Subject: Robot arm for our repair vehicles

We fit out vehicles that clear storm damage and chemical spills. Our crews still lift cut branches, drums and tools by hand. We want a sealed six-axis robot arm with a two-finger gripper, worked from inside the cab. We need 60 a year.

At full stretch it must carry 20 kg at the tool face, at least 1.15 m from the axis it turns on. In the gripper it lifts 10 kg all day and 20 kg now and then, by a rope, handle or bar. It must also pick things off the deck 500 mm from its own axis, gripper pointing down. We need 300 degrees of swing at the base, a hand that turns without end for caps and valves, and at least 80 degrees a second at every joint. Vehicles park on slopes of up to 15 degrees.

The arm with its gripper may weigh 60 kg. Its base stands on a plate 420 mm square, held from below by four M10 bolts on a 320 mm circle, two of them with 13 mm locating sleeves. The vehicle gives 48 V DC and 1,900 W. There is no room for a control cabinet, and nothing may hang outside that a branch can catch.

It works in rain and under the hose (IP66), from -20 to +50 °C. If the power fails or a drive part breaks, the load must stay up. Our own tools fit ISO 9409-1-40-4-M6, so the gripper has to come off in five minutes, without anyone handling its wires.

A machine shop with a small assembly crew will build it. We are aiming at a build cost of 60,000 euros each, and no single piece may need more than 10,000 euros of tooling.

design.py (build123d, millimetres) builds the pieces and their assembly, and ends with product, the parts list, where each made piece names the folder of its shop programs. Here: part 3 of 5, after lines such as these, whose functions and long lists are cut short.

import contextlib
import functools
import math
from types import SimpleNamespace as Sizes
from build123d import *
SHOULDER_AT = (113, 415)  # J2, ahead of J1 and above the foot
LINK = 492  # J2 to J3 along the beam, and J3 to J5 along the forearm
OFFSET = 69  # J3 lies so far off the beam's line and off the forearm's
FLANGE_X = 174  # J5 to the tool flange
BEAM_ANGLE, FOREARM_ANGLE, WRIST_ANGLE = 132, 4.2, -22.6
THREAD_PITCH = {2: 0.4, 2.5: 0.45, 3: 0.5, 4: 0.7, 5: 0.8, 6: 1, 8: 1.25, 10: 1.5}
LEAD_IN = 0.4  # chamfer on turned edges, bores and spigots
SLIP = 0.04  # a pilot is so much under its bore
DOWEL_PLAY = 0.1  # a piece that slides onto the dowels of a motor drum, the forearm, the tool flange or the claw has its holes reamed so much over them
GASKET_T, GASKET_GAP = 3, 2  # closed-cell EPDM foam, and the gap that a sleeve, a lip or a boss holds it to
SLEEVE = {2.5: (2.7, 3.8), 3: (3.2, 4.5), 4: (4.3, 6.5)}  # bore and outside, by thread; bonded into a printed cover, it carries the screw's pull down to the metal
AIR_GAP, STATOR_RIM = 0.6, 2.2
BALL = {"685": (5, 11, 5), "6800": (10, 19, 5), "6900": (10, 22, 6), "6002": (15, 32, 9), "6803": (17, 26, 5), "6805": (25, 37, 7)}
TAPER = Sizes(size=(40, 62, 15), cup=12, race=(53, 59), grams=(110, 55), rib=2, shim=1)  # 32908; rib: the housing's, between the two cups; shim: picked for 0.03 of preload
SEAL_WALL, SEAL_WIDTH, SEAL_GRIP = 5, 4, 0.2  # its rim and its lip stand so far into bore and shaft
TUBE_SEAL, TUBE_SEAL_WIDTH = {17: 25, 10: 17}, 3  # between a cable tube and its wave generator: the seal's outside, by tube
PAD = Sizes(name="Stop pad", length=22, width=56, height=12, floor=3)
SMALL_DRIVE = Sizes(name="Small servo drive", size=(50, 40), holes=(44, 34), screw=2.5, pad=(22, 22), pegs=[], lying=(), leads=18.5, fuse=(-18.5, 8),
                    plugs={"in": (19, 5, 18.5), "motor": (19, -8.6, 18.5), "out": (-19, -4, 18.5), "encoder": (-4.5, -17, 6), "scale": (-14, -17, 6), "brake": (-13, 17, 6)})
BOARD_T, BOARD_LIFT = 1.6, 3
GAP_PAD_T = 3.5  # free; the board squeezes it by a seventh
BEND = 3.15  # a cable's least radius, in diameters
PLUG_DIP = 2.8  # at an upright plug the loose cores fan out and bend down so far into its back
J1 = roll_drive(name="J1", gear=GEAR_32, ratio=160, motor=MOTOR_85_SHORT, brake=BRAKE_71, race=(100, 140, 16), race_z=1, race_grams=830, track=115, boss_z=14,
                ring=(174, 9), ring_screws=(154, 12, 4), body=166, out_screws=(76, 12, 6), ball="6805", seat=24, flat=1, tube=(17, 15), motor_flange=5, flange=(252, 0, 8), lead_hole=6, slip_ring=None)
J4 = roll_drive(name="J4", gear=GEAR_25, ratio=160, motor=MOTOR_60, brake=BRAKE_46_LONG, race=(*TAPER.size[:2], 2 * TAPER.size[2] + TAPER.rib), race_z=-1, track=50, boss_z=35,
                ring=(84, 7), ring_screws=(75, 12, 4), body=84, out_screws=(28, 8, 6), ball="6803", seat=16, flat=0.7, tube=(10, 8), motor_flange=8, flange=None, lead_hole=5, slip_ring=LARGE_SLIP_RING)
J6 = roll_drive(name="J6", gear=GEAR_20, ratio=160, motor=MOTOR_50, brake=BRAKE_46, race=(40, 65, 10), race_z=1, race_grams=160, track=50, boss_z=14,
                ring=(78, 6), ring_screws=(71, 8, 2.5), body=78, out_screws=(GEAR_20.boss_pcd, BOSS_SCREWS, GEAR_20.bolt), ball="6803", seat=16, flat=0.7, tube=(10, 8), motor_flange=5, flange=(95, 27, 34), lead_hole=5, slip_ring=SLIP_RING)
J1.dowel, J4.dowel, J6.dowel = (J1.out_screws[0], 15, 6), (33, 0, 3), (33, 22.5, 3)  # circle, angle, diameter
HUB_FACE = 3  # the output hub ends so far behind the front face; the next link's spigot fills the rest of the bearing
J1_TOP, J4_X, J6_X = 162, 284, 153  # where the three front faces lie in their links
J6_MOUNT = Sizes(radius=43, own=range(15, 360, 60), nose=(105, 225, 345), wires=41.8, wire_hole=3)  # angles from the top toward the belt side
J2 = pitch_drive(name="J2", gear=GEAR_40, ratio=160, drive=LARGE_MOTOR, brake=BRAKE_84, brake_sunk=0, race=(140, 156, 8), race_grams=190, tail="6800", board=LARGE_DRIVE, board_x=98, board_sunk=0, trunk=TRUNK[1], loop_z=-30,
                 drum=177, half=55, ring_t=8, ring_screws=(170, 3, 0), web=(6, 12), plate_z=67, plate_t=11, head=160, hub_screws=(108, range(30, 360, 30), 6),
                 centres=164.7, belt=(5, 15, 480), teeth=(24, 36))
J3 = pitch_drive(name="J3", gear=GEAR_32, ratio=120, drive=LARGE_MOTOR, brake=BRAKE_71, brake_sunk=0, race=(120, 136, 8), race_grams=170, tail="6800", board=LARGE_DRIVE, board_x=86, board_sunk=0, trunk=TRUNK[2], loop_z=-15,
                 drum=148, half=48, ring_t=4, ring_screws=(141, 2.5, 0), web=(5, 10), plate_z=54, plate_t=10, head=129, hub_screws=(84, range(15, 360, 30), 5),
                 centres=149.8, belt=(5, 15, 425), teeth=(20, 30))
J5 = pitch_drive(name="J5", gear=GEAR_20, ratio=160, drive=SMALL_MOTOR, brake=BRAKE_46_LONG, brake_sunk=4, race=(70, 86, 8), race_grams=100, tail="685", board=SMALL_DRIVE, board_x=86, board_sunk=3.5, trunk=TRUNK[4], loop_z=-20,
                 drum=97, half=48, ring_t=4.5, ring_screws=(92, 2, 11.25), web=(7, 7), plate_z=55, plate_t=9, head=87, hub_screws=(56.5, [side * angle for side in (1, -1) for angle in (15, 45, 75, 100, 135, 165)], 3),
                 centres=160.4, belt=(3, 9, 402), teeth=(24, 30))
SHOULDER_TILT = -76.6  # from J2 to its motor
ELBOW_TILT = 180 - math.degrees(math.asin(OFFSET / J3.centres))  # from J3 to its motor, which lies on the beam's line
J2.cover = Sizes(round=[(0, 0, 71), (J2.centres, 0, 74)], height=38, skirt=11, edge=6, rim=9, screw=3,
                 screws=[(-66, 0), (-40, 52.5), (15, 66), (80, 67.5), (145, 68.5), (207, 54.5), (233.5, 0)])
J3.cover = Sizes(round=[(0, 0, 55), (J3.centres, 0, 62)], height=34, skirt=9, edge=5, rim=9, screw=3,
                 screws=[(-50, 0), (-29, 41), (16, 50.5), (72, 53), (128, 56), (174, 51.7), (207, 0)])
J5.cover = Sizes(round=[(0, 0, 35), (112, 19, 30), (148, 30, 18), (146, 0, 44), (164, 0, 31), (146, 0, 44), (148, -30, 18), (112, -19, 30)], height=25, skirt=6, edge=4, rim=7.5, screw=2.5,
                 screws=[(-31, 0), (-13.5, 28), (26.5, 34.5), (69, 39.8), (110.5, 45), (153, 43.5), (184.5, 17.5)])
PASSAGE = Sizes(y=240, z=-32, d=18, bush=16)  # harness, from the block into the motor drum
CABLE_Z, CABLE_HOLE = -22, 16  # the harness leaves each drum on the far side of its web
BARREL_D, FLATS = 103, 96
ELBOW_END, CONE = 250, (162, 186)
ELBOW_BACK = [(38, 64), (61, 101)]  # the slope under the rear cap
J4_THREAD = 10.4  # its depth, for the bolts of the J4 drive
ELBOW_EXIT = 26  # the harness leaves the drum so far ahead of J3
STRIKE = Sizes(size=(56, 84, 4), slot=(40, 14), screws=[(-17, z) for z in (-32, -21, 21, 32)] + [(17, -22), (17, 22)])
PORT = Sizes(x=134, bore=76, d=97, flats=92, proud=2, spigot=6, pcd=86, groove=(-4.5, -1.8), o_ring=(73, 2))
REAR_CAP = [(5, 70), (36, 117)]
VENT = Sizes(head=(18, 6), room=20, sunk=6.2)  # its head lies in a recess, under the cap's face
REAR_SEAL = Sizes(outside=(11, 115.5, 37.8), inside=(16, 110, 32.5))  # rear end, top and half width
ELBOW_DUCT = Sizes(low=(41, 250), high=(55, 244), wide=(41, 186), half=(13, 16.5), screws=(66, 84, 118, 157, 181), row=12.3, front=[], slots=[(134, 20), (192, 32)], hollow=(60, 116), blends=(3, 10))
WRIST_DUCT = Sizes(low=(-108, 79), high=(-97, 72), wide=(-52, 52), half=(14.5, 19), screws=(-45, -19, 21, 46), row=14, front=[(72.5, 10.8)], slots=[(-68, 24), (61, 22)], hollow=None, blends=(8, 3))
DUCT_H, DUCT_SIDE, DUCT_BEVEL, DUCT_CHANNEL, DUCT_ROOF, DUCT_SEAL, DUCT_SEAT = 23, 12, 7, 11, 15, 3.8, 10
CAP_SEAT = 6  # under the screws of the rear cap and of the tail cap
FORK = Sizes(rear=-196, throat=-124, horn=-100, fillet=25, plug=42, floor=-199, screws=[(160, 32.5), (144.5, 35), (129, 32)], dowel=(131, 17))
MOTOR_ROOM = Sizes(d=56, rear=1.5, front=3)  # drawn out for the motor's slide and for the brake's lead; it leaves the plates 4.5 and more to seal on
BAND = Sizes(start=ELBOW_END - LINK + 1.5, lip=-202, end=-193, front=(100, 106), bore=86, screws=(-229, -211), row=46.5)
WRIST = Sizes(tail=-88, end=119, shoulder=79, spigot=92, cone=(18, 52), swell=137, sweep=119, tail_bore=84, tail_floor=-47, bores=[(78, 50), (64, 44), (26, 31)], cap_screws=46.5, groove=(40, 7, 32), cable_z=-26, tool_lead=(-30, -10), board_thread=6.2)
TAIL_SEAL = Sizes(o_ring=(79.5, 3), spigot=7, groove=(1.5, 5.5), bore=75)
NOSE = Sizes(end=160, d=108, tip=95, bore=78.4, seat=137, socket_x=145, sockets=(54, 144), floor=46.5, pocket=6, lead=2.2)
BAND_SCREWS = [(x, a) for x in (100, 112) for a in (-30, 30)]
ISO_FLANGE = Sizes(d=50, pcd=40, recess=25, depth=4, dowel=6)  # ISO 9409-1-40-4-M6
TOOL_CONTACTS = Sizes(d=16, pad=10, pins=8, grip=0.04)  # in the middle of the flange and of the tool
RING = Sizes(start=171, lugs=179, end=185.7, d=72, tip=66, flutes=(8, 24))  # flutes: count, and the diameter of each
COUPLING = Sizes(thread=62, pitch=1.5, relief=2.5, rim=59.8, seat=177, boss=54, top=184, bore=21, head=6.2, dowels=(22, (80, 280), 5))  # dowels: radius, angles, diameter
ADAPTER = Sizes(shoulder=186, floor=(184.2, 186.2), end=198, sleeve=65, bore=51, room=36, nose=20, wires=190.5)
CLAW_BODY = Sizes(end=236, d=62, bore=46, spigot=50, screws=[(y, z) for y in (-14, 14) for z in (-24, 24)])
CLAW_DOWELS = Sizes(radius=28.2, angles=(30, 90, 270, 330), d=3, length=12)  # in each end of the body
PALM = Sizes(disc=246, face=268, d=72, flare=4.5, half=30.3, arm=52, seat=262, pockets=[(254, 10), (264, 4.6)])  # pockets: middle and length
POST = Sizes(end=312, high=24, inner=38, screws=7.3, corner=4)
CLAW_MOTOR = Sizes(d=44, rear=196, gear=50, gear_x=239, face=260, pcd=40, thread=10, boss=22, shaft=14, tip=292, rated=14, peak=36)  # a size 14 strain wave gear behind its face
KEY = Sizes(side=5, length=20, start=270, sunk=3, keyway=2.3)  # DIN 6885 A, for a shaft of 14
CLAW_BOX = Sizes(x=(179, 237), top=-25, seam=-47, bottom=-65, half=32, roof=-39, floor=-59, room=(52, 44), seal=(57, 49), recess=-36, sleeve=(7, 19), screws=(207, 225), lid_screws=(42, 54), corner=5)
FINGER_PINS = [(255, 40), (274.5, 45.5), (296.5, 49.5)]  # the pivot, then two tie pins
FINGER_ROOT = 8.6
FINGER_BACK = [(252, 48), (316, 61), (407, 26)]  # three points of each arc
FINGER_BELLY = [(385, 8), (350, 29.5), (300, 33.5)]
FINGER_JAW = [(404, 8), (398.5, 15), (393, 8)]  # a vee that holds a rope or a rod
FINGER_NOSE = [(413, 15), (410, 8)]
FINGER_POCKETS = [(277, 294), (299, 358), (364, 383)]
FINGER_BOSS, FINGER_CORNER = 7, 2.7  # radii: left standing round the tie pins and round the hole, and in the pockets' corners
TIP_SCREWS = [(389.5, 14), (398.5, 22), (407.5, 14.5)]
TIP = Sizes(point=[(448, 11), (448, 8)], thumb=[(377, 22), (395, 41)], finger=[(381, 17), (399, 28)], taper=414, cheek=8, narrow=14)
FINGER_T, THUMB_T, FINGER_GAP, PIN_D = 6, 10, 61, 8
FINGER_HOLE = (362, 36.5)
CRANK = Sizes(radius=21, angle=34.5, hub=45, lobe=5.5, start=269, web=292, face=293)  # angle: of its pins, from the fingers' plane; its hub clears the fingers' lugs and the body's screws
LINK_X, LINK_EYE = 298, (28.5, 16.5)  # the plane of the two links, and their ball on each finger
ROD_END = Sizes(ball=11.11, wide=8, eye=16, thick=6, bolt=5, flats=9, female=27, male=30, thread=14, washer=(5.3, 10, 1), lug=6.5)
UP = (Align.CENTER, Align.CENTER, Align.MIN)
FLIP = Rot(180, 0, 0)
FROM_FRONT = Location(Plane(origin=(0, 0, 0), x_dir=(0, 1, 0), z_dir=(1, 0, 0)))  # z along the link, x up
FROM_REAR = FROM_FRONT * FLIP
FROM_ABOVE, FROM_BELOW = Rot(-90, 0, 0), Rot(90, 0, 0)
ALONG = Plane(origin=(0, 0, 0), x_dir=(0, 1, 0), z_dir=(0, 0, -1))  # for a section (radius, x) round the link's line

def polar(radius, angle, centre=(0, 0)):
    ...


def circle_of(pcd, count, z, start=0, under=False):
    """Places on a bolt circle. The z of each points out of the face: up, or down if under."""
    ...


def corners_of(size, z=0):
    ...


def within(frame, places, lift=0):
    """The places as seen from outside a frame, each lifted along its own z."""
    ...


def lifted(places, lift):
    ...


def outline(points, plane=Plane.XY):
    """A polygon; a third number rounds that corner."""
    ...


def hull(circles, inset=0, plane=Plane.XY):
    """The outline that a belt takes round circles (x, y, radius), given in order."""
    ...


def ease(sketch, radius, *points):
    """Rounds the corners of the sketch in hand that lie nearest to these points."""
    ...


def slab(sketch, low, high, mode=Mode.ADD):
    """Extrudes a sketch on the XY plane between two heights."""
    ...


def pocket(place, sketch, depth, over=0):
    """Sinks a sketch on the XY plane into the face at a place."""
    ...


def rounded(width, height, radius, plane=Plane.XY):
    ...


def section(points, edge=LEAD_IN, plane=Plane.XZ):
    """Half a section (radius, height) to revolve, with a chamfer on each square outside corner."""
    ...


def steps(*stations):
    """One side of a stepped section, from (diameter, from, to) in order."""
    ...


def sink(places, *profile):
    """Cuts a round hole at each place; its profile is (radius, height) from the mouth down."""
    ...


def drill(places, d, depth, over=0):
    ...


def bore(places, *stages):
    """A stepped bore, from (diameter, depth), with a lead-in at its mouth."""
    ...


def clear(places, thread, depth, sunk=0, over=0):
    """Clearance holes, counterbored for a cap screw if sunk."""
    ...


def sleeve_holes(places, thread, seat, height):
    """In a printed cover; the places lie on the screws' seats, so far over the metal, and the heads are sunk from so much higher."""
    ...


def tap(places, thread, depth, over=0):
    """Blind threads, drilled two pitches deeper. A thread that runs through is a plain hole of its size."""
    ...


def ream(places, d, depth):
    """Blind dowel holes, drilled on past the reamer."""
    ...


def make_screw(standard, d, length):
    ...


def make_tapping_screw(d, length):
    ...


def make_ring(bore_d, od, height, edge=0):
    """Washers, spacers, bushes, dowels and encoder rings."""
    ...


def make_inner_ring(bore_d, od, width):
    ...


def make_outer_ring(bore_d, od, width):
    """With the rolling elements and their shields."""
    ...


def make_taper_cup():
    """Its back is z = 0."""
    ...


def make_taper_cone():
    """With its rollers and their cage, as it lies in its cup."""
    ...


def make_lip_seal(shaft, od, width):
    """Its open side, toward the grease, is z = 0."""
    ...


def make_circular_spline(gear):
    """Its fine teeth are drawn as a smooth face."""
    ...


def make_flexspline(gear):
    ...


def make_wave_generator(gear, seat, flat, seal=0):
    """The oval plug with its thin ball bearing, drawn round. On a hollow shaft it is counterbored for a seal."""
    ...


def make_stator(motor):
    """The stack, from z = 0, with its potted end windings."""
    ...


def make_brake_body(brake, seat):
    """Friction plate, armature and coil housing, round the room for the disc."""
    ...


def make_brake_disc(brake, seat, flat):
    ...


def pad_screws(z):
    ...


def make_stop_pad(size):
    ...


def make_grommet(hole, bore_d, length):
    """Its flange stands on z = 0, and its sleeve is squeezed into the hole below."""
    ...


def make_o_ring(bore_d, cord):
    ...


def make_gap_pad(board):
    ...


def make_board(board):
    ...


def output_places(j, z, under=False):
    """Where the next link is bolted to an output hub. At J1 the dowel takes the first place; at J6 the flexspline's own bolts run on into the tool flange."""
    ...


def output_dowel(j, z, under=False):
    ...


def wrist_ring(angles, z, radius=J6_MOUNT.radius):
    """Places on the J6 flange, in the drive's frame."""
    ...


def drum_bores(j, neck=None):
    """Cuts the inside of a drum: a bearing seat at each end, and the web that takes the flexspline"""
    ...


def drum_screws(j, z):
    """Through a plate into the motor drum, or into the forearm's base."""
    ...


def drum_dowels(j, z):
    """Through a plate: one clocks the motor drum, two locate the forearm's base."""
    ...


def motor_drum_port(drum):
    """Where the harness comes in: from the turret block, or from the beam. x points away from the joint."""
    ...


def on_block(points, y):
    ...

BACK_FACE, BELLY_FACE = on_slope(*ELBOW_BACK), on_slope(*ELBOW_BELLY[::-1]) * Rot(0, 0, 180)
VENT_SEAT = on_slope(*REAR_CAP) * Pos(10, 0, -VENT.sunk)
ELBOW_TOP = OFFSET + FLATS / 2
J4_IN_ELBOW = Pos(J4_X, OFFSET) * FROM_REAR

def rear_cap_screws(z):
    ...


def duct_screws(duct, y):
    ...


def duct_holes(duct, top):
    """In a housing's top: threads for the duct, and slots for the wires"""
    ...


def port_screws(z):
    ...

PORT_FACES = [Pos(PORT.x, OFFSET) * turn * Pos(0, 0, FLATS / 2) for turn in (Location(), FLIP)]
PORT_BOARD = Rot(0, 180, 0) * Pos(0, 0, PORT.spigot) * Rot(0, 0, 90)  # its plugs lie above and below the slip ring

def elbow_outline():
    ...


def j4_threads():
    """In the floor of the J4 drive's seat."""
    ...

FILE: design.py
def make_elbow_housing():
    j, seat = J3, J4.motor_z + J4.motor_flange
    with BuildPart() as housing:
        slab(elbow_outline(), -j.half, j.half)
        revolve(Pos(0, OFFSET) * outline([(69, CONE[0]), (69, ELBOW_END), (BARREL_D / 2, ELBOW_END), (BARREL_D / 2, CONE[1], 10)], ALONG), Axis((0, OFFSET, 0), (1, 0, 0)), mode=Mode.SUBTRACT)
        drum_bores(j)
        bore([Pos(ELBOW_END, OFFSET) * FROM_FRONT], (J4.gear.od + 4, seat - J4_X + ELBOW_END), (J4.motor.od + 8, 95))
        tap(j4_threads(), 4, J4_THREAD)
        for face in PORT_FACES:
            bore([face], (PORT.bore, j.half))
            tap(within(face, port_screws(0)), 3, 7)
        pocket(BACK_FACE * Pos(2, 0), rounded(30, 64, 10.5), 72)  # the harness runs through the rear cap and on through here
        drill([Pos(ELBOW_EXIT, J3.drum / 2, CABLE_Z) * FROM_ABOVE], CABLE_HOLE, 19)
        tap(rear_cap_screws(0), 3, 7)
        tap(within(BELLY_FACE, [Pos(x, y, 0) for x, y in STRIKE.screws]), 4, 7.2)
        duct_holes(ELBOW_DUCT, ELBOW_TOP)
    return housing.part


def make_port_cover():
    """The round hatch; the near one carries the J4 drive on its inside."""
    p = PORT
    with BuildPart() as cover:
        revolve(section([(0, -p.spigot), *steps((p.bore - 0.2, -p.spigot, p.groove[0]), (p.o_ring[0], *p.groove), (p.bore - 0.2, p.groove[1], 0), (p.d, 0, p.proud)), (0, p.proud)]), Axis.Z)
        Box(p.d, p.flats, 30, mode=Mode.INTERSECT)
        clear(port_screws(p.proud), 3, p.proud)
        tap(within(PORT_BOARD, corners_of(SMALL_DRIVE.holes)), 2.5, 4.2)
    return cover.part


def make_strike_plate():
    """Meets the pad on the upper arm when the elbow is folded."""
    length, width, thick = STRIKE.size
    with BuildPart() as plate:
        slab(rounded(length, width, 3), 0, thick)
        pocket(Pos(4, 0, thick), rounded(*STRIKE.slot, 4.5), thick)
        sink([Pos(x, y, thick) for x, y in STRIKE.screws], (4.25, 0), (4.25, -2), (2.25, -2), (2.25, -thick))
    return plate.part


def rear_seal(thick, inset=0):
    """A layer on the housing's back, under the rear cap's rim."""
    rear, top, half = REAR_SEAL.outside
    with BuildPart() as layer:
        slab(Face(elbow_outline().wire().offset_2d(thick)), inset - half, half - inset)
        slab(elbow_outline(), -half, half, Mode.SUBTRACT)
        slab(outline([(rear + inset, 55), (ELBOW_BACK[1][0] + 1, 55), (ELBOW_BACK[1][0] + 1, top - inset), (rear + inset, top - inset)]), -half, half, Mode.INTERSECT)
    return layer.part


def rear_cap_room():
    (x0, y0), (x1, y1) = REAR_CAP
    rear, top, half = REAR_SEAL.inside
    front, slope = ELBOW_BACK[1][0] + 5, (y1 - y0) / (x1 - x0)
    roof = [(front, top), (x1 + 12, top), (x1 + 9, y1 - 2.5), (x1 + 1.4, y1 - 2.5), (rear, y0 + (rear - x0 - 3) * slope)]
    slab(outline([(rear, y0 - 15), (front, y0 - 15), *roof]), -half, half, Mode.SUBTRACT)


def make_rear_gasket():
    with BuildPart() as gasket:
        add(rear_seal(GASKET_T, 0.2))
        rear_cap_room()
    return gasket.part


def make_rear_cap():
    (x0, y0), (x1, y1) = REAR_CAP
    front = ELBOW_BACK[1][0] + 5
    with BuildPart() as cap:
        slab(outline([(x0, y0 - 10), (front, y0 - 10), (front, y1), (x1, y1), (x0, y0)]), -FLATS / 2, FLATS / 2)
        chamfer([e for e in cap.edges() if abs(e.center().Z) == FLATS / 2 and x0 < e.center().X < x1 and e.center().Y > y0], 5)
        rear_cap_room()
        slab(elbow_outline(), -FLATS, FLATS, Mode.SUBTRACT)
        add(rear_seal(GASKET_GAP), mode=Mode.SUBTRACT)
        sleeve_holes(rear_cap_screws(CAP_SEAT), 3, CAP_SEAT, 34)
        with Locations(VENT_SEAT * Pos(0, 0, -2.5)):  # the wall round the vent's recess
            Cylinder(VENT.room / 2 + 2.5, VENT.sunk + 1.5, align=UP)
        drill([VENT_SEAT], VENT.room, 0, over=VENT.sunk + 1)
        drill([VENT_SEAT], 12.4, 4)
    return cap.part


def duct_channel(duct, grown=0):
    """The plan of the way from one slot to the other."""
    (first, a), (last, b) = duct.slots
    start, end = first - a / 2 - grown, last + b / 2 + grown
    return Pos((start + end) / 2, 0) * rounded(end - start, DUCT_CHANNEL + 2 * grown, 5 + grown)


def make_duct_gasket(duct):
    with BuildPart() as gasket:
        slab(duct_channel(duct, DUCT_SEAL - 0.2), 0, GASKET_T)
        slab(duct_channel(duct), 0, GASKET_T, Mode.SUBTRACT)
    return gasket.part


def make_duct(duct):
    """Carries the motor's leads along the top of a housing. y = 0 is that top."""
    def body(half, start, end):
        roof = duct.half[1] - DUCT_BEVEL  # one bevel runs the whole length, so the narrow ends have taller sides
        side = DUCT_H - (DUCT_H - DUCT_SIDE) * (half - roof) / DUCT_BEVEL
        shape = [(0, -half), (side, -half), (DUCT_H, -roof), (DUCT_H, roof), (side, half), (0, half)]
        extrude(outline(shape, Plane.YZ.offset(start)), end - start, dir=(1, 0, 0))

    with BuildPart() as lid:
        body(duct.half[0], *duct.low)
        body(duct.half[1], *duct.wide)
        slab(outline([(duct.low[0], 0), (duct.low[1], 0), (duct.high[1], DUCT_H, duct.blends[1]), (duct.high[0], DUCT_H, duct.blends[0])]), -30, 30, Mode.INTERSECT)
        pocket(FROM_BELOW, duct_channel(duct), DUCT_ROOF)
        pocket(FROM_BELOW, duct_channel(duct, DUCT_SEAL), GASKET_GAP)
        if duct.hollow:
            pocket(Pos(sum(duct.hollow) / 2, 0) * FROM_BELOW, rounded(duct.hollow[1] - duct.hollow[0], DUCT_CHANNEL, 5), DUCT_ROOF)
        sleeve_holes(duct_screws(duct, DUCT_SEAT), 3, DUCT_SEAT, DUCT_H)
    return lid.part


# ================================================================ forearm
J4_IN_FOREARM = Pos(J4_X - LINK, 0) * FROM_REAR
J5_IN_FOREARM = Rot(0, 0, 180)


def make_forearm_base():
    f, half, hub = FORK, J5.plate_z, J4_X - LINK - HUB_FACE
    shoulder, room = J4_X - LINK - J4.race_z + TAPER.shim, MOTOR_ROOM
    with BuildPart() as base:
        with Locations(((f.rear + f.horn) / 2, 0)):
            Box(f.horn - f.rear, FLATS, 2 * half)
        pocket(Pos(f.throat + 50, FLATS / 2) * FROM_ABOVE, rounded(100, 2 * half - 4, f.fillet), FLATS)  # the wrist's tail swings through here
        revolve(section([(0, hub), *steps((J4.race[0] - SLIP, hub, shoulder), (J4.track, shoulder, f.rear + 1)), (0, f.rear + 1)], LEAD_IN, ALONG), Axis.X)
        slab(Pos(-J5.centres, 0) * Rot(0, 0, 90) * hull([(0, y, room.d / 2) for y in (room.rear, -room.front)]), -half, half, Mode.SUBTRACT)
        bore([Pos(f.throat, 0) * FROM_FRONT], (f.plug, f.throat - f.floor), (12, f.throat - hub))
        clear(within(J4_IN_FOREARM, output_places(J4, J4_X - LINK - f.floor, under=True)), J4.out_screws[2], f.floor - hub)
        ream(within(J4_IN_FOREARM, output_dowel(J4, HUB_FACE)), J4.dowel[2], 7)
        for side in (J5_IN_FOREARM, J5_IN_FOREARM * FLIP):
            tap(within(side, drum_screws(J5, half)), 4, 8.2)
            ream(within(side, drum_dowels(J5, half)), 4, 8)
    return base.part


def barrel_section(x):
    with BuildSketch(Plane.YZ.offset(x)) as shape:
        Circle(BARREL_D / 2)
        Rectangle(FLATS, FLATS, mode=Mode.INTERSECT)
    return shape.sketch


def band_screws(y):
    return on_block([(x, z) for x in BAND.screws for z in (-BAND.row, BAND.row)], y)

def make_band_half(upper):
    """Two halves close round the forearm's boss and hide the J4 gear."""
    b, face = BAND, FORK.rear - 0.3
    with BuildPart() as band:
        loft([barrel_section(b.start), rounded(*b.front, 22, Plane.YZ.offset(b.lip))], ruled=True)
        loft([rounded(*b.front, 22, Plane.YZ.offset(b.lip)), rounded(b.front[0] + 4, b.front[1] + 4, 10, Plane.YZ.offset(face))], ruled=True)
        with Locations(*[((face + b.end) / 2, y * (FLATS / 2 + 2.1)) for y in (-1, 1)]):  # these lips key it to the forearm
            Box(b.end - face, 3.8, b.front[1] - 16)
        sink([Pos(face, 0) * FROM_FRONT], (J4.track / 2, 0), (J4.track / 2, -4), (b.bore / 2, -4), (b.bore / 2, b.start - face))
        split(bisect_by=Plane.XZ.offset(-0.15 if upper else 0.15), keep=Keep.BOTTOM if upper else Keep.TOP)
        if upper:
            sink(band_screws(4), (2.2, 50), (2.2, 0), (1.2, 0), (1.2, -4))
        else:
            drill(band_screws(0), 1.7, 8)
    return band.part


# ================================================================ wrist
J6_IN_WRIST = Pos(J6_X, 0) * FROM_REAR
TAIL_FLOOR = Pos(WRIST.tail_floor, 0) * FROM_REAR


def round_wrist(x, radius, angle):
    """A place that looks outward, so many degrees from the top toward the belt side."""
    return Rot(angle, 0, 0) * Pos(x, radius) * FROM_ABOVE


def tail_screws(x):
    return within(Pos(x, 0) * FROM_REAR, circle_of(2 * WRIST.cap_screws, 4, 0, 45))


def wrist_blank():
    """The wrist housing as it leaves the lathe."""
    w, (crest, foot) = WRIST, WRIST.cone
    inside = [(d, start, end) for (d, end), start in zip(w.bores, [w.end, *[end for _, end in w.bores]])]
    with BuildPart() as blank:
        revolve(section([(0, w.tail_floor), *steps((w.tail_bore, w.tail_floor, w.tail), (BARREL_D, w.tail, -foot), (w.swell, -crest, crest), (BARREL_D, foot, w.shoulder),
                                                   (w.spigot, w.shoulder, w.end), *inside), (0, w.bores[-1][1])], LEAD_IN, ALONG), Axis.X)
    return blank.part


def make_wrist_housing():
    w, face = WRIST, J6.flange[2]
    with BuildPart() as housing:
        add(wrist_blank())
        Box(400, FLATS, FLATS, mode=Mode.INTERSECT)
        drum_bores(J5, neck=J5.half - J5.spline_z + 4)
        tap(within(J6_IN_WRIST, wrist_ring([*J6_MOUNT.own, *J6_MOUNT.nose], face)), 3, 9)
        drill(within(J6_IN_WRIST, wrist_ring(NOSE.sockets, face, w.groove[0])), *w.groove[1:])  # grooves for the sockets' wires
        tap([round_wrist(x, w.spigot / 2, angle) for x, angle in BAND_SCREWS], 3, 4.4)
        tap(tail_screws(w.tail), 3, 7)
        tap(within(TAIL_FLOOR, corners_of(SMALL_DRIVE.holes)), SMALL_DRIVE.screw, WRIST.board_thread)
        drill([TAIL_FLOOR * Pos(0, -w.cable_z)], 12, 12)
        drill([Pos(w.tail_floor, *w.tool_lead) * FROM_REAR], 8, 27)
        duct_holes(WRIST_DUCT, FLATS / 2)
        tap([Pos(0, -FLATS / 2, z) * FROM_BELOW for z in (-15, 15)], 4, 4.5)  # for a camera or a tool's bracket
    return housing.part


def make_tail_cap():
    w, s = WRIST, TAIL_SEAL
    pilot, (start, end), tip = w.tail_bore - 0.5, (w.tail + x for x in s.groove), w.tail + s.spigot
    with BuildPart() as cap:
        extrude(barrel_section(w.tail), w.sweep + w.tail, dir=(-1, 0, 0))
        Sphere(w.sweep, mode=Mode.INTERSECT)
        revolve(section([(0, w.tail - 1), *steps((pilot, w.tail - 1, start), (s.o_ring[0], start, end), (pilot, end, tip)), (0, tip)], LEAD_IN, ALONG), Axis.X)
        room = [(0, tip), *steps((s.bore, tip, w.tail - 2), (w.tail_bore, w.tail - 6, w.tail - 19)), (20, 4.5 - w.sweep), (0, 3 - w.sweep)]
        revolve(outline(room, ALONG), Axis.X, mode=Mode.SUBTRACT)
        sleeve_holes(tail_screws(w.tail - CAP_SEAT), 3, CAP_SEAT, w.sweep + w.tail)
    return cap.part


def make_wrist_band():
    """Eases the barrel's flats into the round nose."""
    w, start = WRIST, WRIST.shoulder + 0.2
    with BuildPart() as band:
        revolve(outline([(w.spigot / 2 + 0.2, start), (BARREL_D / 2, start), (NOSE.d / 2, w.end - 0.2), (w.spigot / 2 + 0.2, w.end - 0.2)], ALONG), Axis.X)
        loft([outline([(y * half, z * half) for y, z in ((1, 1), (-1, 1), (-1, -1), (1, -1))], Plane.YZ.offset(x)) for x, half in ((w.shoulder, FLATS / 2), (w.end, NOSE.d / 2 + 0.3))], mode=Mode.INTERSECT)
        clear([round_wrist(x, NOSE.d / 2, angle) for x, angle in BAND_SCREWS], 3, 9, sunk=5.5)
    return band.part


def nose_blank():
    """The nose ring as it leaves the lathe."""
    n, start, ledge = NOSE, WRIST.end, J6_X - J6.flange[1]
    with BuildPart() as blank:
        revolve(section([(n.d / 2, start), (n.d / 2, start + 6), (n.d / 2 - 2, start + 22), (n.tip / 2 + 1, n.end - 1), (n.tip / 2, n.end),
                         *steps((n.bore, n.end, ledge), (J6.flange[0], ledge, start))], LEAD_IN, ALONG), Axis.X)
    return blank.part


def make_nose_ring():
    n = NOSE
    upper, lower = (round_wrist(n.socket_x, n.floor, angle) for angle in n.sockets)
    with BuildPart() as nose:
        add(nose_blank())
        pocket(upper, rounded(19, 22, 4.5), 0, over=12)
        pocket(lower, rounded(19, 16, 3.5), 0, over=12)
        drill([upper, lower], 8, n.pocket)  # blind, so that the sockets' backs lie inside the seal
        clear(within(J6_IN_WRIST, wrist_ring(J6_MOUNT.nose, J6_X - n.end)), 3, 34, sunk=n.end - n.seat)
        drill([place * FLIP for place in within(J6_IN_WRIST, wrist_ring(n.sockets, J6.flange[1], J6_MOUNT.wires))], J6_MOUNT.wire_hole, 19)  # their wires
    return nose.part


def make_tool_flange():
    """ISO 9409-1-40-4-M6, in the J6 drive's frame."""
    f, c, face = ISO_FLANGE, TOOL_CONTACTS, J6_X - FLANGE_X
    floor = face + f.depth
    with BuildPart() as flange:
        revolve(section(steps((f.d, face, 1), (J6.race[0] - SLIP, 1, HUB_FACE), (10, HUB_FACE, floor + c.pad), (c.d, floor + c.pad, floor), (f.recess, floor, face))), Axis.Z)
        tap(output_places(J6, HUB_FACE), J6.out_screws[2], 8.3)
        ream(output_dowel(J6, HUB_FACE), J6.dowel[2], 6)
        tap(circle_of(f.pcd, 4, face, 45, under=True), 6, 9.8)
        ream(circle_of(f.pcd, 1, face, under=True), f.dowel, 6)
    return flange.part


# ================================================================ claw; its round pieces have z along the tool and x up
def claw_screws(z):
    return [Pos(x, y, z) for x, y in CLAW_BODY.screws]


def under_claw(z, radius):
    return Pos(-radius, 0, z) * Rot(0, -90, 0)


def box_wires(y):
    """Over the drive's supply plug and its motor plug."""
    return [Pos(ADAPTER.wires, y, SMALL_DRIVE.plugs[plug][1]) * FROM_BELOW for plug in ("in", "motor")]


def dowels_round(radius, angles, z, under=False):
    return [Pos(*polar(radius, angle), z) * (FLIP if under else Location()) for angle in angles]


def claw_dowels(z, under=False):
    return dowels_round(CLAW_DOWELS.radius, CLAW_DOWELS.angles, z, under)


def drive_dowels(z, under=False):
    return dowels_round(*COUPLING.dowels[:2], z, under)


def make_coupling_plate():
    """Stays on the ISO flange, and keeps the ring captive"""
    c, f, tip = COUPLING, ISO_FLANGE, FLANGE_X - ISO_FLANGE.depth + 0.5
    with BuildPart() as plate:
        revolve(section(steps((f.recess - SLIP, tip, FLANGE_X), (c.rim, FLANGE_X, c.seat), (c.boss - SLIP, c.seat, c.top), (c.bore, c.top, tip))), Axis.Z)
        clear(circle_of(f.pcd, 4, c.top, 45), 6, c.top - FLANGE_X, sunk=c.head)
        drill(circle_of(f.pcd, 1, c.top), f.dowel + DOWEL_PLAY, c.top - FLANGE_X)
        ream(drive_dowels(c.top), c.dowels[2], 6)
    return plate.part


def coupling_ring_blank(thread_d=COUPLING.thread):
    """The ring without its flutes. Its thread is M62 x 1.5, with a relief behind it"""
    g, c, mouth = RING, COUPLING, COUPLING.thread + LEAD_IN
    inside = steps((thread_d, g.end - (mouth - thread_d) / 2, c.seat), (mouth, c.seat, FLANGE_X), (ISO_FLANGE.d + 0.5, FLANGE_X, g.start))
    with BuildPart() as blank:
        revolve(section([*steps((g.d, g.start, g.lugs)), (g.tip / 2, g.end), (mouth / 2, g.end), *inside]), Axis.Z)
    return blank.part


def make_coupling_ring():
    g, (count, d) = RING, RING.flutes
    with BuildPart() as ring:
        add(coupling_ring_blank())
        drill(circle_of(g.tip + 1 + d, count, g.end, 180 / count), d, g.end - g.start)
    return ring.part


def make_claw_adapter():
    """Its skirt has the coupling's thread, and its nose holds the contact pins"""
    a, c, (back, floor) = ADAPTER, COUPLING, ADAPTER.floor
    tip, relief, seat = FLANGE_X - ISO_FLANGE.depth + 1, a.shoulder - c.relief, FLANGE_X - ISO_FLANGE.depth + TOOL_CONTACTS.pins
    with BuildPart() as adapter:
        revolve(section(steps((a.nose, tip, back), (c.boss, back, c.seat), (c.thread, c.seat, relief), (c.rim, relief, a.shoulder), (a.sleeve, a.shoulder, a.end), (a.bore, a.end, a.end - 2.5),
                              (a.room, a.end - 2.5, floor), (10, floor, seat), (TOOL_CONTACTS.d, seat, tip))), Axis.Z)
        ream(drive_dowels(back, under=True), c.dowels[2] + DOWEL_PLAY, 6.2)
        tap(claw_screws(a.end), 3, 7)
        ream(claw_dowels(a.end), CLAW_DOWELS.d + DOWEL_PLAY, CLAW_DOWELS.length / 2 + 0.3)
        drill(within(FROM_FRONT.inverse(), box_wires(-a.sleeve / 2)), CLAW_BOX.sleeve[0], 20)
    return adapter.part


def make_claw_body():
    b, start = CLAW_BODY, ADAPTER.end
    with BuildPart() as body:
        revolve(section(steps((ADAPTER.bore - SLIP, start - 2, start), (b.d, start, b.end), (b.spigot - SLIP, b.end, b.end + 2), (b.bore, b.end + 2, start - 2))), Axis.Z)
        clear(claw_screws(b.end), 3, b.end - start)
        ream(claw_dowels(b.end) + claw_dowels(start, under=True), CLAW_DOWELS.d, CLAW_DOWELS.length / 2)
        drill([under_claw(z, b.d / 2) for z in CLAW_BOX.screws], 3, 9)
    return body.part


def post_screws(x):
    return [Pos(x, y * POST.screws, (POST.inner + PALM.arm) / 2) * FROM_FRONT for y in (-1, 1)]


def make_palm():
    p, (pivot, reach) = PALM, FINGER_PINS[0]
    with BuildPart() as palm:
        with BuildSketch(Plane.YZ.offset(p.disc)) as cross:
            Rectangle(2 * reach + 20, 2 * p.half)
            Rectangle(POST.high, 2 * p.arm)
            ease(cross, 4.5, *[(y * POST.high / 2, z * p.half) for y in (-1, 1) for z in (-1, 1)])
        extrude(amount=p.face - p.disc)
        lug = pivot - p.disc
        slab(hull([(pivot, -reach, lug), (p.face - 6, 10 - reach, 6), (p.face - 6, reach - 10, 6), (pivot, reach, lug)]), -p.arm, p.arm, Mode.INTERSECT)
        revolve(outline([(0, CLAW_BODY.end), (p.d / 2 - p.flare, CLAW_BODY.end), (p.d / 2, CLAW_BODY.end + p.flare), (p.d / 2, p.disc), (0, p.disc)], ALONG), Axis.X)
        ream(within(FROM_FRONT, claw_dowels(CLAW_BODY.end, under=True)), CLAW_DOWELS.d + DOWEL_PLAY, CLAW_DOWELS.length / 2 + 0.3)
        bore([Pos(CLAW_BODY.end, 0) * FROM_REAR], (CLAW_BODY.spigot, CLAW_MOTOR.face - CLAW_BODY.end), (CLAW_MOTOR.boss + SLIP, p.face - CLAW_BODY.end))
        clear(within(FROM_FRONT, claw_screws(p.face)), 3, p.face - CLAW_BODY.end, sunk=p.face - p.seat)
        clear(within(FROM_FRONT, circle_of(CLAW_MOTOR.pcd, 4, p.face)), 4, p.face - CLAW_MOTOR.face, sunk=4)
        drill([Pos(pivot, y * reach, p.half) for y in (-1, 1)], PIN_D + 2, 2 * p.half)
        for side in (Location(), FLIP):
            tap(within(side, post_screws(p.face)), 4, 6.5)
            for x, length in p.pockets:
                pocket(side * Pos(x, 0, p.arm), rounded(length, 16, 2.2), 2)
    return palm.part


def make_palm_post():
    """Guards the links, and takes the thrust of what the claw holds."""
    length, thick = POST.end - PALM.face, PALM.arm - POST.inner
    with BuildPart() as post:
        with Locations((PALM.face + length / 2, 0, POST.inner)):
            Box(length, POST.high, thick, align=UP)
        fillet(post.edges().filter_by(Axis.X), POST.corner)
        pocket(Pos(PALM.face + length / 2, 0, PALM.arm), rounded(length - 10, 7.5, 2.2), 8)
        clear(post_screws(POST.end), 4, length, sunk=4)
    return post.part


def crank_blank():
    """The crank before its keyway is broached."""
    c = CRANK
    pins = [polar(side * c.radius, c.angle) for side in (1, -1)]
    with BuildPart() as crank:
        slab(Rot(0, 0, c.angle) * hull([(c.radius, 0, c.lobe), (0, 0, c.hub / 2), (-c.radius, 0, c.lobe), (0, 0, c.hub / 2)]), c.start, c.web)
        with Locations(*[(*pin, c.web) for pin in pins]):
            Cylinder(ROD_END.washer[1] / 2, c.face - c.web, align=UP)
        drill([Pos(0, 0, c.web)], CLAW_MOTOR.shaft, c.web - c.start)
        tap([Pos(*pin, c.face) for pin in pins], ROD_END.bolt, 12.3)
        sink([Pos(c.hub / 2, 0, c.start + 8) * FROM_FRONT], (3.5, 1), (3.5, -7), (3, -7), (3, CLAW_MOTOR.shaft / 2 - 1 - c.hub / 2))
    return crank.part


def make_crank():
    with BuildPart() as crank:
        add(crank_blank())
        with Locations((0, 0, CRANK.start)):
            Box(CLAW_MOTOR.shaft / 2 + KEY.keyway, KEY.side, CRANK.web - CRANK.start, align=(Align.MIN, Align.CENTER, Align.MIN), mode=Mode.SUBTRACT)
    return crank.part


def jaw_line():
    return [FINGER_JAW[0], (*FINGER_JAW[1], 2.2), FINGER_JAW[2], FINGER_BELLY[0]]


@functools.cache
def finger_outline():
    """As the upper finger lies; the lower one is turned half round the tool's axis."""
    pivot = FINGER_PINS[0]
    with BuildSketch() as shape:
        with BuildLine():
            ThreePointArc(*FINGER_BACK)
            Polyline(FINGER_BACK[2], *FINGER_NOSE, *FINGER_JAW, FINGER_BELLY[0])
            ThreePointArc(*FINGER_BELLY)
            Line(FINGER_BELLY[2], polar(FINGER_ROOT, -87, pivot))
            ThreePointArc(polar(FINGER_ROOT, -87, pivot), polar(FINGER_ROOT, 180, pivot), FINGER_BACK[0])
        make_face()
        ease(shape, 2.2, FINGER_JAW[1])
    return shape.sketch


def finger_recesses(thick, pockets):
    """Shallow pockets in both faces, and the hole between them."""
    for start, end in pockets:
        with BuildSketch() as recess:
            for points, inset, mode in ((FINGER_BACK, 2.5, Mode.ADD), (FINGER_BELLY, -2.5, Mode.SUBTRACT)):
                arc = Edge.make_three_point_arc(*points)
                with Locations(arc.arc_center):
                    Circle(arc.radius - inset, mode=mode)
            with Locations(((start + end) / 2, 45)):
                Rectangle(end - start, 70, mode=Mode.INTERSECT)
            with Locations(*FINGER_PINS[1:], FINGER_HOLE):
                Circle(FINGER_BOSS, mode=Mode.SUBTRACT)
            offset(amount=-FINGER_CORNER, kind=Kind.ARC)
            offset(amount=FINGER_CORNER, kind=Kind.ARC)
        slab(recess.sketch, 0, 1.2, Mode.SUBTRACT)
        slab(recess.sketch, thick - 1.2, thick, Mode.SUBTRACT)
    drill([Pos(*FINGER_HOLE, thick)], 4.5, thick)


def on_finger(points, z):
    return [Pos(x, y, z) for x, y in points]


def tip_outline(back):
    return outline([*back, *TIP.point, *jaw_line()])


def make_finger_plate():
    with BuildPart() as plate:
        slab(finger_outline(), 0, FINGER_T)
        finger_recesses(FINGER_T, FINGER_POCKETS)
        clear(on_finger(FINGER_PINS, FINGER_T), 5, FINGER_T)
        clear(on_finger(TIP_SCREWS, FINGER_T), 3, FINGER_T)
    return plate.part


def make_thumb():
    """The upper finger's one blade."""
    with BuildPart() as blade:
        with BuildSketch() as shape:
            add(finger_outline())
            with Locations((FINGER_PINS[1][0] - 6.5, 0)):
                Rectangle(200, 200, align=(Align.MIN, Align.CENTER), mode=Mode.INTERSECT)
            add(outline([(FINGER_JAW[0][0] + 1, FINGER_JAW[0][1]), *TIP.point[::-1], TIP.thumb[1], (TIP.thumb[1][0] - 9, TIP.thumb[1][1] - 10)]))
            ease(shape, 4.5, (TIP.thumb[1][0] - 3, TIP.thumb[1][1] - 4))
            add(outline([(260, 30), (280, 30), (260, 46)]), mode=Mode.SUBTRACT)  # clears the palm
        extrude(amount=THUMB_T, dir=(0, 0, 1))
        finger_recesses(THUMB_T, FINGER_POCKETS[1:])
        drill(on_finger(FINGER_PINS[1:], THUMB_T), PIN_D, THUMB_T)
        drill(on_finger(TIP_SCREWS, THUMB_T), 3, THUMB_T)
    return blade.part


def make_thumb_cheek(side):
    """Widens the thumb's tip; side is 1 for the belt side."""
    with BuildPart() as cheek:
        slab(tip_outline(TIP.thumb), *sorted((0, side * TIP.cheek)))
        extrude(outline([(TIP.taper, side * TIP.cheek), (TIP.point[0][0], side * 2), (TIP.point[0][0], side * TIP.cheek)], Plane.XZ), 50, both=True, mode=Mode.SUBTRACT)
        clear(on_finger(TIP_SCREWS, max(0, side * TIP.cheek)), 3, TIP.cheek)
    return cheek.part


def make_finger_tip():
    half, end = FINGER_GAP / 2, TIP.point[0][0]
    with BuildPart() as tip:
        slab(tip_outline(TIP.finger), -half, half)
        for side in (1, -1):
            extrude(outline([(TIP.taper, side * half), (end, side * TIP.narrow / 2), (end, side * half)], Plane.XZ), 50, both=True, mode=Mode.SUBTRACT)
        tap(on_finger(TIP_SCREWS, half) + [place * FLIP for place in on_finger(TIP_SCREWS, -half)], 3, 7)
    return tip.part


def make_thumb_link():
    """Hangs the thumb on its pivot."""
    with BuildPart() as link:
        slab(hull([(*FINGER_PINS[0], FINGER_ROOT), (*FINGER_PINS[2], FINGER_ROOT + 1)]), 0, FINGER_T)
        clear(on_finger(FINGER_PINS, FINGER_T), 5, FINGER_T)
    return link.part


def make_finger_spacer(low, high, lug=False):
    """Fills the tie pins between the plates; one on each finger has the lug for its link."""
    eyes = [(*pin, 6.5) for pin in FINGER_PINS[1:]]
    with BuildPart() as spacer:
        slab(hull(eyes), low, high)
        if lug:
            slab(hull([*eyes, (LINK_X, LINK_EYE[0], ROD_END.lug)]), high - ROD_END.lug, high)
            drill([Pos(LINK_X, LINK_EYE[0], high)], ROD_END.bolt, ROD_END.lug)
        drill(on_finger(FINGER_PINS[1:], high), PIN_D, high - low)
    return spacer.part


def make_finger_pin():
    with BuildPart() as pin:
        revolve(section([(0, 0), *steps((PIN_D - SLIP, 0, FINGER_GAP)), (0, FINGER_GAP)]), Axis.Z)
        tap([Pos(0, 0, FINGER_GAP), FLIP], 5, 7.5)
    return pin.part


BOX_X = sum(CLAW_BOX.x) / 2


def box_lid_screws(y):
    return within(Pos(BOX_X, y) * FROM_BELOW, corners_of(CLAW_BOX.lid_screws))


def make_claw_box():
    """Saddles the claw's body, and leads the wires to its drive."""
    b, a = CLAW_BOX, ADAPTER
    with BuildPart() as box:
        slab(outline([(b.x[0], b.seam), (CLAW_BODY.end - 0.3, b.seam), (CLAW_BODY.end - 0.3, b.top - 5), (CLAW_BODY.end - 5, b.top), (b.x[0] + 8, b.top), (b.x[0], b.top - 7)]), -b.half + 1, b.half - 1)
        extrude(Pos(BOX_X, b.top) * FROM_ABOVE * rounded(b.x[1] - b.x[0], 2 * b.half - 2, b.corner), b.top - b.seam, dir=(0, -1, 0), mode=Mode.INTERSECT)
        over_ring = [(0, RING.start), *steps((RING.d + 1.2, RING.start, RING.lugs)), (RING.tip / 2 + 0.6, a.shoulder)]
        saddle = steps((a.sleeve + 0.6, a.shoulder, a.end + 0.3), (CLAW_BODY.d, a.end + 0.3, CLAW_BODY.end))
        revolve(outline([*over_ring, *saddle, (0, CLAW_BODY.end)], ALONG), Axis.X, mode=Mode.SUBTRACT)
        pocket(Pos(BOX_X, b.seam) * FROM_BELOW, rounded(b.room[0] - 1, b.room[1], 3), b.roof - b.seam)
        pocket(Pos(BOX_X, b.seam) * FROM_BELOW, rounded(b.seal[0] + 8, b.seal[1] + 0.4, 1), GASKET_GAP)
        pocket(Pos(a.wires + 1, b.roof) * FROM_BELOW, rounded(10, 28, 2), b.recess - b.roof)  # over the plugs
        clear([Pos(x, b.roof) * FROM_BELOW for x in b.screws], 3, 10)
        drill(box_wires(b.roof), b.sleeve[0], 12)
        drill(box_lid_screws(b.seam), 2.2, 10)
    return box.part


def make_claw_box_gasket():
    with BuildPart() as gasket:
        slab(rounded(*CLAW_BOX.seal, 3), 0, GASKET_T)
        slab(rounded(CLAW_BOX.room[0] - 1, CLAW_BOX.room[1], 3), 0, GASKET_T, Mode.SUBTRACT)
    return gasket.part


def make_claw_box_lid():
    """Carries the claw's drive and cools it. z = 0 is its outside."""
    b = CLAW_BOX
    height = b.seam - b.bottom
    with BuildPart() as lid:
        slab(rounded(b.x[1] - b.x[0], 2 * b.half, b.corner), 0, height)
        pocket(Pos(0, 0, height), rounded(*b.room, 3.5), b.seam - b.floor)
        tap(corners_of(SMALL_DRIVE.holes, b.floor - b.bottom), 2.5, 4.2)
        clear(within(FLIP, corners_of(b.lid_screws)), 3, height, sunk=height - 5)
    return lid.part


# ================================================================ the assembly
TURRET = Location(Plane.XZ)
UPPER_ARM = TURRET * Pos(*SHOULDER_AT) * Rot(0, 0, BEAM_ANGLE)
ELBOW = UPPER_ARM * Pos(LINK, -OFFSET) * Rot(0, 0, FOREARM_ANGLE - BEAM_ANGLE)
FOREARM = ELBOW * Pos(LINK, OFFSET)
HAND = FOREARM * Rot(0, 0, WRIST_ANGLE - FOREARM_ANGLE)
CLAW = HAND * FROM_FRONT
J1.frame, J4.frame, J6.frame = Pos(0, 0, J1_TOP) * FLIP, ELBOW * J4_IN_ELBOW, HAND * J6_IN_WRIST
J2.frame, J3.frame, J5.frame = TURRET * Pos(*SHOULDER_AT) * Rot(0, 0, SHOULDER_TILT), UPPER_ARM * Pos(LINK, -OFFSET) * Rot(0, 0, ELBOW_TILT), FOREARM * J5_IN_FOREARM
J2.drum_frame, J3.drum_frame, J5.drum_frame = UPPER_ARM, ELBOW, HAND
LINKS = ["base", "turret", "upper arm", "elbow", "forearm", "wrist", "tool"]
AXES = [J1, J2, J3, J4, J5, J6]
for axis, fixed, moving, span, speed in zip(AXES, LINKS, LINKS[1:], [(-264, 76), (-165, 73), (-53, 175), None, (-83, 137), None], [100, 90, 100, 110, 110, 110]):
    axis.fixed, axis.moving, axis.input, axis.span, axis.speed = fixed, moving, f"{axis.name} input", span, speed

WHITE, CHARCOAL, BLUE, BLACK = "#cfd1d0 paint", "#47484a paint", "#0a2aa8 paint", "#17181a paint"
BARE, STEEL, ZINC = "aluminium", "stainless steel", "zinc steel"
AL7075, AL6061, AL5052 = "aluminium 7075-T6", "aluminium 6061-T6", "aluminium 5052-H32"
STAINLESS, TUBE_STEEL, EPDM, FOAM = "stainless steel 303", "stainless steel 304", "rubber EPDM", "foam"

pieces, shapes, places, bodies, joins, couples, drives, cables = {}, {}, {}, {link: [] for link in LINKS}, [], [], [], []
order = [[]]


def at(frame, *point):
    return [round(v, 3) for v in (frame * Pos(*point)).position]


def along(frame, x=0, y=0, z=1):
    return [round(v, 5) for v in (frame * Pos(x, y, z)).position - frame.position]


def way(body, frame, *points):
    """Corners of a cable's way, fast to one body."""
    return [(body, Vector(at(frame, *point))) for point in points]


def cable(d, colour, *legs):
    """Lays a cable through its corners, each bent to a little over three diameters' radius."""
    corners = [corner for leg in legs for corner in leg]
    runs = [(b - a).normalized() for (_, a), (_, b) in zip(corners, corners[1:])]
    through = []
    for (body, point), before, after in zip(corners, runs[:1] + runs, runs + runs[-1:]):
        reach = BEND * d * math.tan(math.radians(before.get_angle(after) / 2))
        for step, run in ((-reach, before), (reach, after))[reach < 0.3:]:
            through.append([body, [round(v, 2) for v in point + run * step], [round(v, 4) for v in run]])
    cables.append({"d": d, "finish": f"{colour} rubber", "through": through})


def made(name, material, finish, make, *sizes, **words):
    if name not in pieces:
        pieces[name], shapes[name] = {"folder": name.lower().replace(" ", "_").replace(".", "_"), "material": material, "finish": finish, **words}, make(*sizes)
    return name


def bought(name, sold_as, finish, grams, make, *sizes, **words):
    if name not in pieces:
        pieces[name], shapes[name] = {"bought": sold_as, "finish": finish, **({"grams": grams} if grams else {}), **words}, make(*sizes)
    return name


def female(thread, depth, mouths, pitch=1):
    return [{"male": False, "d": thread, "pitch": THREAD_PITCH.get(thread, pitch), "from": at(mouth, 0, 0, 0), "to": at(mouth, 0, 0, -depth)} for mouth in mouths]


def male(thread, start, end, pitch=1):
    return [{"male": True, "d": thread, "pitch": THREAD_PITCH.get(thread, pitch), "from": start, "to": end}]


def fit(name, body, *frames, way=1, travel=60, too=False):
    """Adds copies of a piece. They come from their own +z (way = 1), from -z (-1) or from a given way; too puts them in with the step before."""
    copies, last = [], None
    for frame in frames:
        places.setdefault(name, []).append(frame)
        copies.append(f"{name}-{len(places[name])}")
        bodies.setdefault(body, []).append(copies[-1])
        source = along(frame, z=way) if way in (1, -1) else way
        if too or source == last:
            order[-1][-1]["put"].append(copies[-1])
        else:
            order[-1].append({"put": [copies[-1]], **({"from": source, "travel": travel} if order[-1] else {})})
        last = source
    return copies[0] if len(copies) == 1 else copies


@contextlib.contextmanager
def bench(name, way, travel, path=None):
    """What is fitted within is built aside, and then goes in as one."""
    order.append([])
    yield
    group = order.pop()
    order[-1] += [{"group": name, "steps": group}, {"put": [f"@{name}"], **({"path": path} if path else {"from": way, "travel": travel})}]


def screw(size, body, frames, standard="ISO4762", finish=STEEL, travel=0):
    d, length = size
    kind = {"ISO4762": "Cap screw", "ISO7380": "Button screw", "ISO4026": "Set screw"}[standard]
    name = f"{kind} M{d}x{length}" + {STEEL: "", ZINC: " class 12.9", WHITE: " white", "blackened steel": " black"}[finish]
    return fit(bought(name, f"{standard} M{d}x{length}", finish, 0, make_screw, standard, d, length), body, *frames, travel=travel or length + 2)


def bolt(size, body, frames, travel=0):
    """Class 12.9, with a zinc-flake coat."""
    return screw(size, body, frames, finish=ZINC, travel=travel)


def tapping_screw(size, body, frames):
    return fit(bought("Tapping screw {}x{}".format(*size), "TAPPING {}x{}".format(*size), STEEL, 0, make_tapping_screw, *size), body, *frames, travel=size[1] + 2)


def dowel(size, body, frame, host, way=1):
    pin = fit(bought("Dowel {}x{}".format(*size), "ISO2338 {}x{}".format(*size), STEEL, 0, make_ring, 0, *size, 0.3), body, frame, way=way, travel=size[1] + 12)
    joins.append([pin, host, "press"])  # m6 in a reamed hole, both drawn at their nominal size


def hard_dowels(size, body, frames, host, way=1):
    """They carry torque; each is pressed into its host, and the other piece slides onto it."""
    name = bought("Hardened dowel {}x{}".format(*size), "hardened dowel pin {} m6 x {}, martensitic stainless, ISO 8734".format(*size), "ground steel", 0, make_ring, 0, *size, 0.3, material="hardened steel, 56 HRC")
    joins.extend([pin, host, "press"] for pin in fit(name, body, *frames, way=way, travel=size[1] + 12))


def sleeves(thread, length, body, seats, host):
    """Bonded into a printed cover on the bench, from the screws' seats down."""
    bore_d, od = SLEEVE[thread]
    name = bought(f"Sleeve M{thread}x{length}", f"compression limiter for M{thread}, {bore_d} x {od} x {length}, stainless", STEEL, 0, make_ring, bore_d, od, length, material=TUBE_STEEL)
    joins.extend([sleeve, host, "glue"] for sleeve in fit(name, body, *lifted(seats, -length), travel=length + 35))


def bearing(name, sold_as, size, grams, frame, inner_body, outer_body, way=1, travel=60):
    inner = fit(bought(f"{name} inner ring", sold_as, "bright steel", round(0.35 * grams), make_inner_ring, *size), inner_body, frame, way=way, travel=travel)
    outer = fit(bought(f"{name} outer ring", sold_as, "bright steel", round(0.65 * grams), make_outer_ring, *size), outer_body, frame, too=True)
    return inner, outer


def ball_bearing(number, *where, **how):
    return bearing(f"Bearing {number}", f"BEARING {number}", BALL[number], 0, *where, **how)


def roller_bearing(j, *where, **how):
    return bearing(f"Crossed roller {j.race[0]}", "crossed roller bearing {} x {} x {}".format(*j.race), j.race, j.race_grams, *where, **how)


def taper_bearing(rib_face, way):
    """One of J4's two, back to back. They carry the whole forearm as a cantilever: 140 N m with the load, against some 1200 that the pair bears."""
    sold_as = "taper roller bearing 32908, {} x {} x {}".format(*TAPER.size)
    cone = fit(bought("Taper roller pair 40 inner ring", sold_as, "bright steel", TAPER.grams[0], make_taper_cone), J4.moving, rib_face, way=way)
    cup = fit(bought("Taper roller pair 40 outer ring", sold_as, "bright steel", TAPER.grams[1], make_taper_cup), J4.fixed, rib_face, too=True)
    joins.append([cup, J4.housing, "glue"])
    return cone, cup


def seated(rings, shaft, housing):
    """A fast bearing: pressed onto its shaft on the bench, then slid into its seat and bonded."""
    joins.extend([[rings[0], shaft, "press"], [rings[1], housing, "glue"]])


def bonded(rings, hub):
    """An output bearing, on its hub; the seal ring clamps the outer ring."""
    joins.append([rings[0], hub, "glue"])

def lip_seal(shaft, body, frame, host, od=0, width=SEAL_WIDTH, way=1, travel=30):
    name, od = (f"Lip seal {shaft}x{od}", od) if od else (f"Lip seal {shaft}", shaft + 2 * SEAL_WALL)
    bought(name, f"rotary shaft seal {shaft} x {od} x {width}, FKM", "black rubber", round(shaft / 8), make_lip_seal, shaft, od, width, material="rubber FKM")
    joins.append([fit(name, body, frame, way=way, travel=travel), host, "press"])


def o_ring(size, body, frame, way):
    fit(bought("O-ring {}x{}".format(*size), "ORING {}x{}".format(*size), "black rubber", 0, make_o_ring, *size), body, frame, way=way)


def grommet(hole, bore_d, length, body, frame, *hosts):
    name = bought(f"Grommet {hole}x{length}", f"push-in rubber grommet for a hole of {hole}, {length} long, bore {bore_d}", "black rubber", round(hole / 10, 1), make_grommet, hole, bore_d, length, material=EPDM)
    copy = fit(name, body, frame, travel=length + 5)
    joins.extend([copy, host, "press"] for host in hosts)


def cable_grip(hole, d, length, body, frame, host):
    """A rubber bush that the cable is drawn through, and that holds it once it is squeezed into its hole."""
    name = bought(f"Cable grip {hole}x{d}", f"rubber cable bush for a hole of {hole} and a cable of {d}, {length} long", "black rubber", round(hole / 8, 1), make_ring, d, hole + 0.3, length, 0.5, material=EPDM)
    joins.append([fit(name, body, frame, travel=length + 20), host, "press"])


def port_grommet(j, drum, bore_d, length, *hosts):
    """From inside a motor drum, into the harness's port."""
    sag = drum.relief / 2 - math.sqrt((drum.relief / 2) ** 2 - (PASSAGE.d / 2 + 1.5) ** 2)
    grommet(PASSAGE.d, bore_d, length, j.fixed, j.frame * Pos(j.centres, 0) * motor_drum_port(drum) * FLIP * Pos(0, 0, (drum.od - drum.relief) / 2 + sag), *hosts)


def gear_part(j, part):
    sold_as = "strain wave reducer, high-torque cup set {}, {} to 1; {} N m rated, {} mean, {} peak".format(j.gear.size, j.ratio, *j.gear.torque[j.ratio])
    shaft, seal = (j.drive, 0) if hasattr(j, "drive") else (j, TUBE_SEAL[j.tube[0]])
    index, finish, make = {"circular spline": (0, "grey steel", (make_circular_spline, j.gear)), "flexspline": (1, "bright steel", (make_flexspline, j.gear)),
                           "wave generator": (2, "bright steel", (make_wave_generator, j.gear, shaft.seat, shaft.flat, seal))}[part]
    return bought(f"{j.name} {part}", sold_as, finish, j.gear.grams[index], *make, material="alloy steel")


def motor_part(motor, part):
    sold_as = f"frameless motor {motor.od} x {motor.stack}, 48 V, {motor.torque} N m, {motor.amps} A, {motor.rpm} rpm winding with thermistor"
    if part == "stator":
        return bought(f"Stator {motor.od}x{motor.stack}", sold_as, "copper", motor.grams[0], make_stator, motor, material="laminated silicon steel and potted copper")
    return bought(f"Rotor {motor.od}x{motor.stack}", sold_as, "nickel", motor.grams[1], make_ring, motor.bore, motor.gap - 2 * AIR_GAP, motor.stack, 0.3, material="steel ring with neodymium magnets")


def fit_brake(j, shaft, frame, shaft_copy):
    brake = j.brake
    name, sold_as = f"{brake.name} {brake.od}x{shaft.seat}", f"spring-applied brake {brake.torque} N m, 24 V, {brake.od} x {brake.length}, bore {shaft.seat}"
    fit(bought(f"{name} body", sold_as, "zinc steel", brake.grams[0], make_brake_body, brake, shaft.seat, material="steel"), j.fixed, frame)
    disc = fit(bought(f"{name} disc", sold_as, "black", brake.grams[1], make_brake_disc, brake, shaft.seat, shaft.flat, material="steel hub with friction linings"), j.input, frame, too=True)
    joins.append([disc, shaft_copy, "glue"])


def fit_board(board, body, frame, length, host):
    """On four spacers, with a self-adhesive gap pad that leads its heat into the metal under it."""
    feet = within(frame, corners_of(board.holes))
    fit(bought(f"Spacer M{board.screw}", f"aluminium spacer M{board.screw} x {BOARD_LIFT}", BARE, 0.2, make_ring, board.screw + 0.2, 2 * board.screw - 0.5, BOARD_LIFT, material="aluminium"), body, *feet, travel=40)
    sold_as = "self-adhesive thermal gap pad {} x {} x {}, 3 W/m K, ultra soft".format(*board.pad, GAP_PAD_T)
    pad = bought(f"{board.name} gap pad", sold_as, "#8fa3b8 plastic", round(board.pad[0] / 5), make_gap_pad, board, material="silicone")
    joins.append([fit(pad, body, frame, travel=40), host, "glue"])
    fit(made(board.name, "FR4", "green", make_board, board), body, frame * Pos(0, 0, BOARD_LIFT), travel=40)
    screw((board.screw, length), body, lifted(feet, BOARD_LIFT + BOARD_T))
    return {name: way(body, frame, plug_end(board, name)) for name in board.plugs}


def plug_end(board, name):
    x, y, height = board.plugs[name]
    return x, y, BOARD_LIFT + BOARD_T + height - PLUG_DIP * (name not in board.lying)


def fit_pad(body, seat, length, size=PAD):
    sold_as = f"polyurethane bumper block {size.length} x {size.width} x {size.height} with steel inserts, 90 Shore A"
    fit(bought(size.name, sold_as, "black rubber", 20, make_stop_pad, size, material="TPU"), body, seat, travel=20)
    screw((4, length), body, within(seat, pad_screws(size.floor)), "ISO7380", "blackened steel")
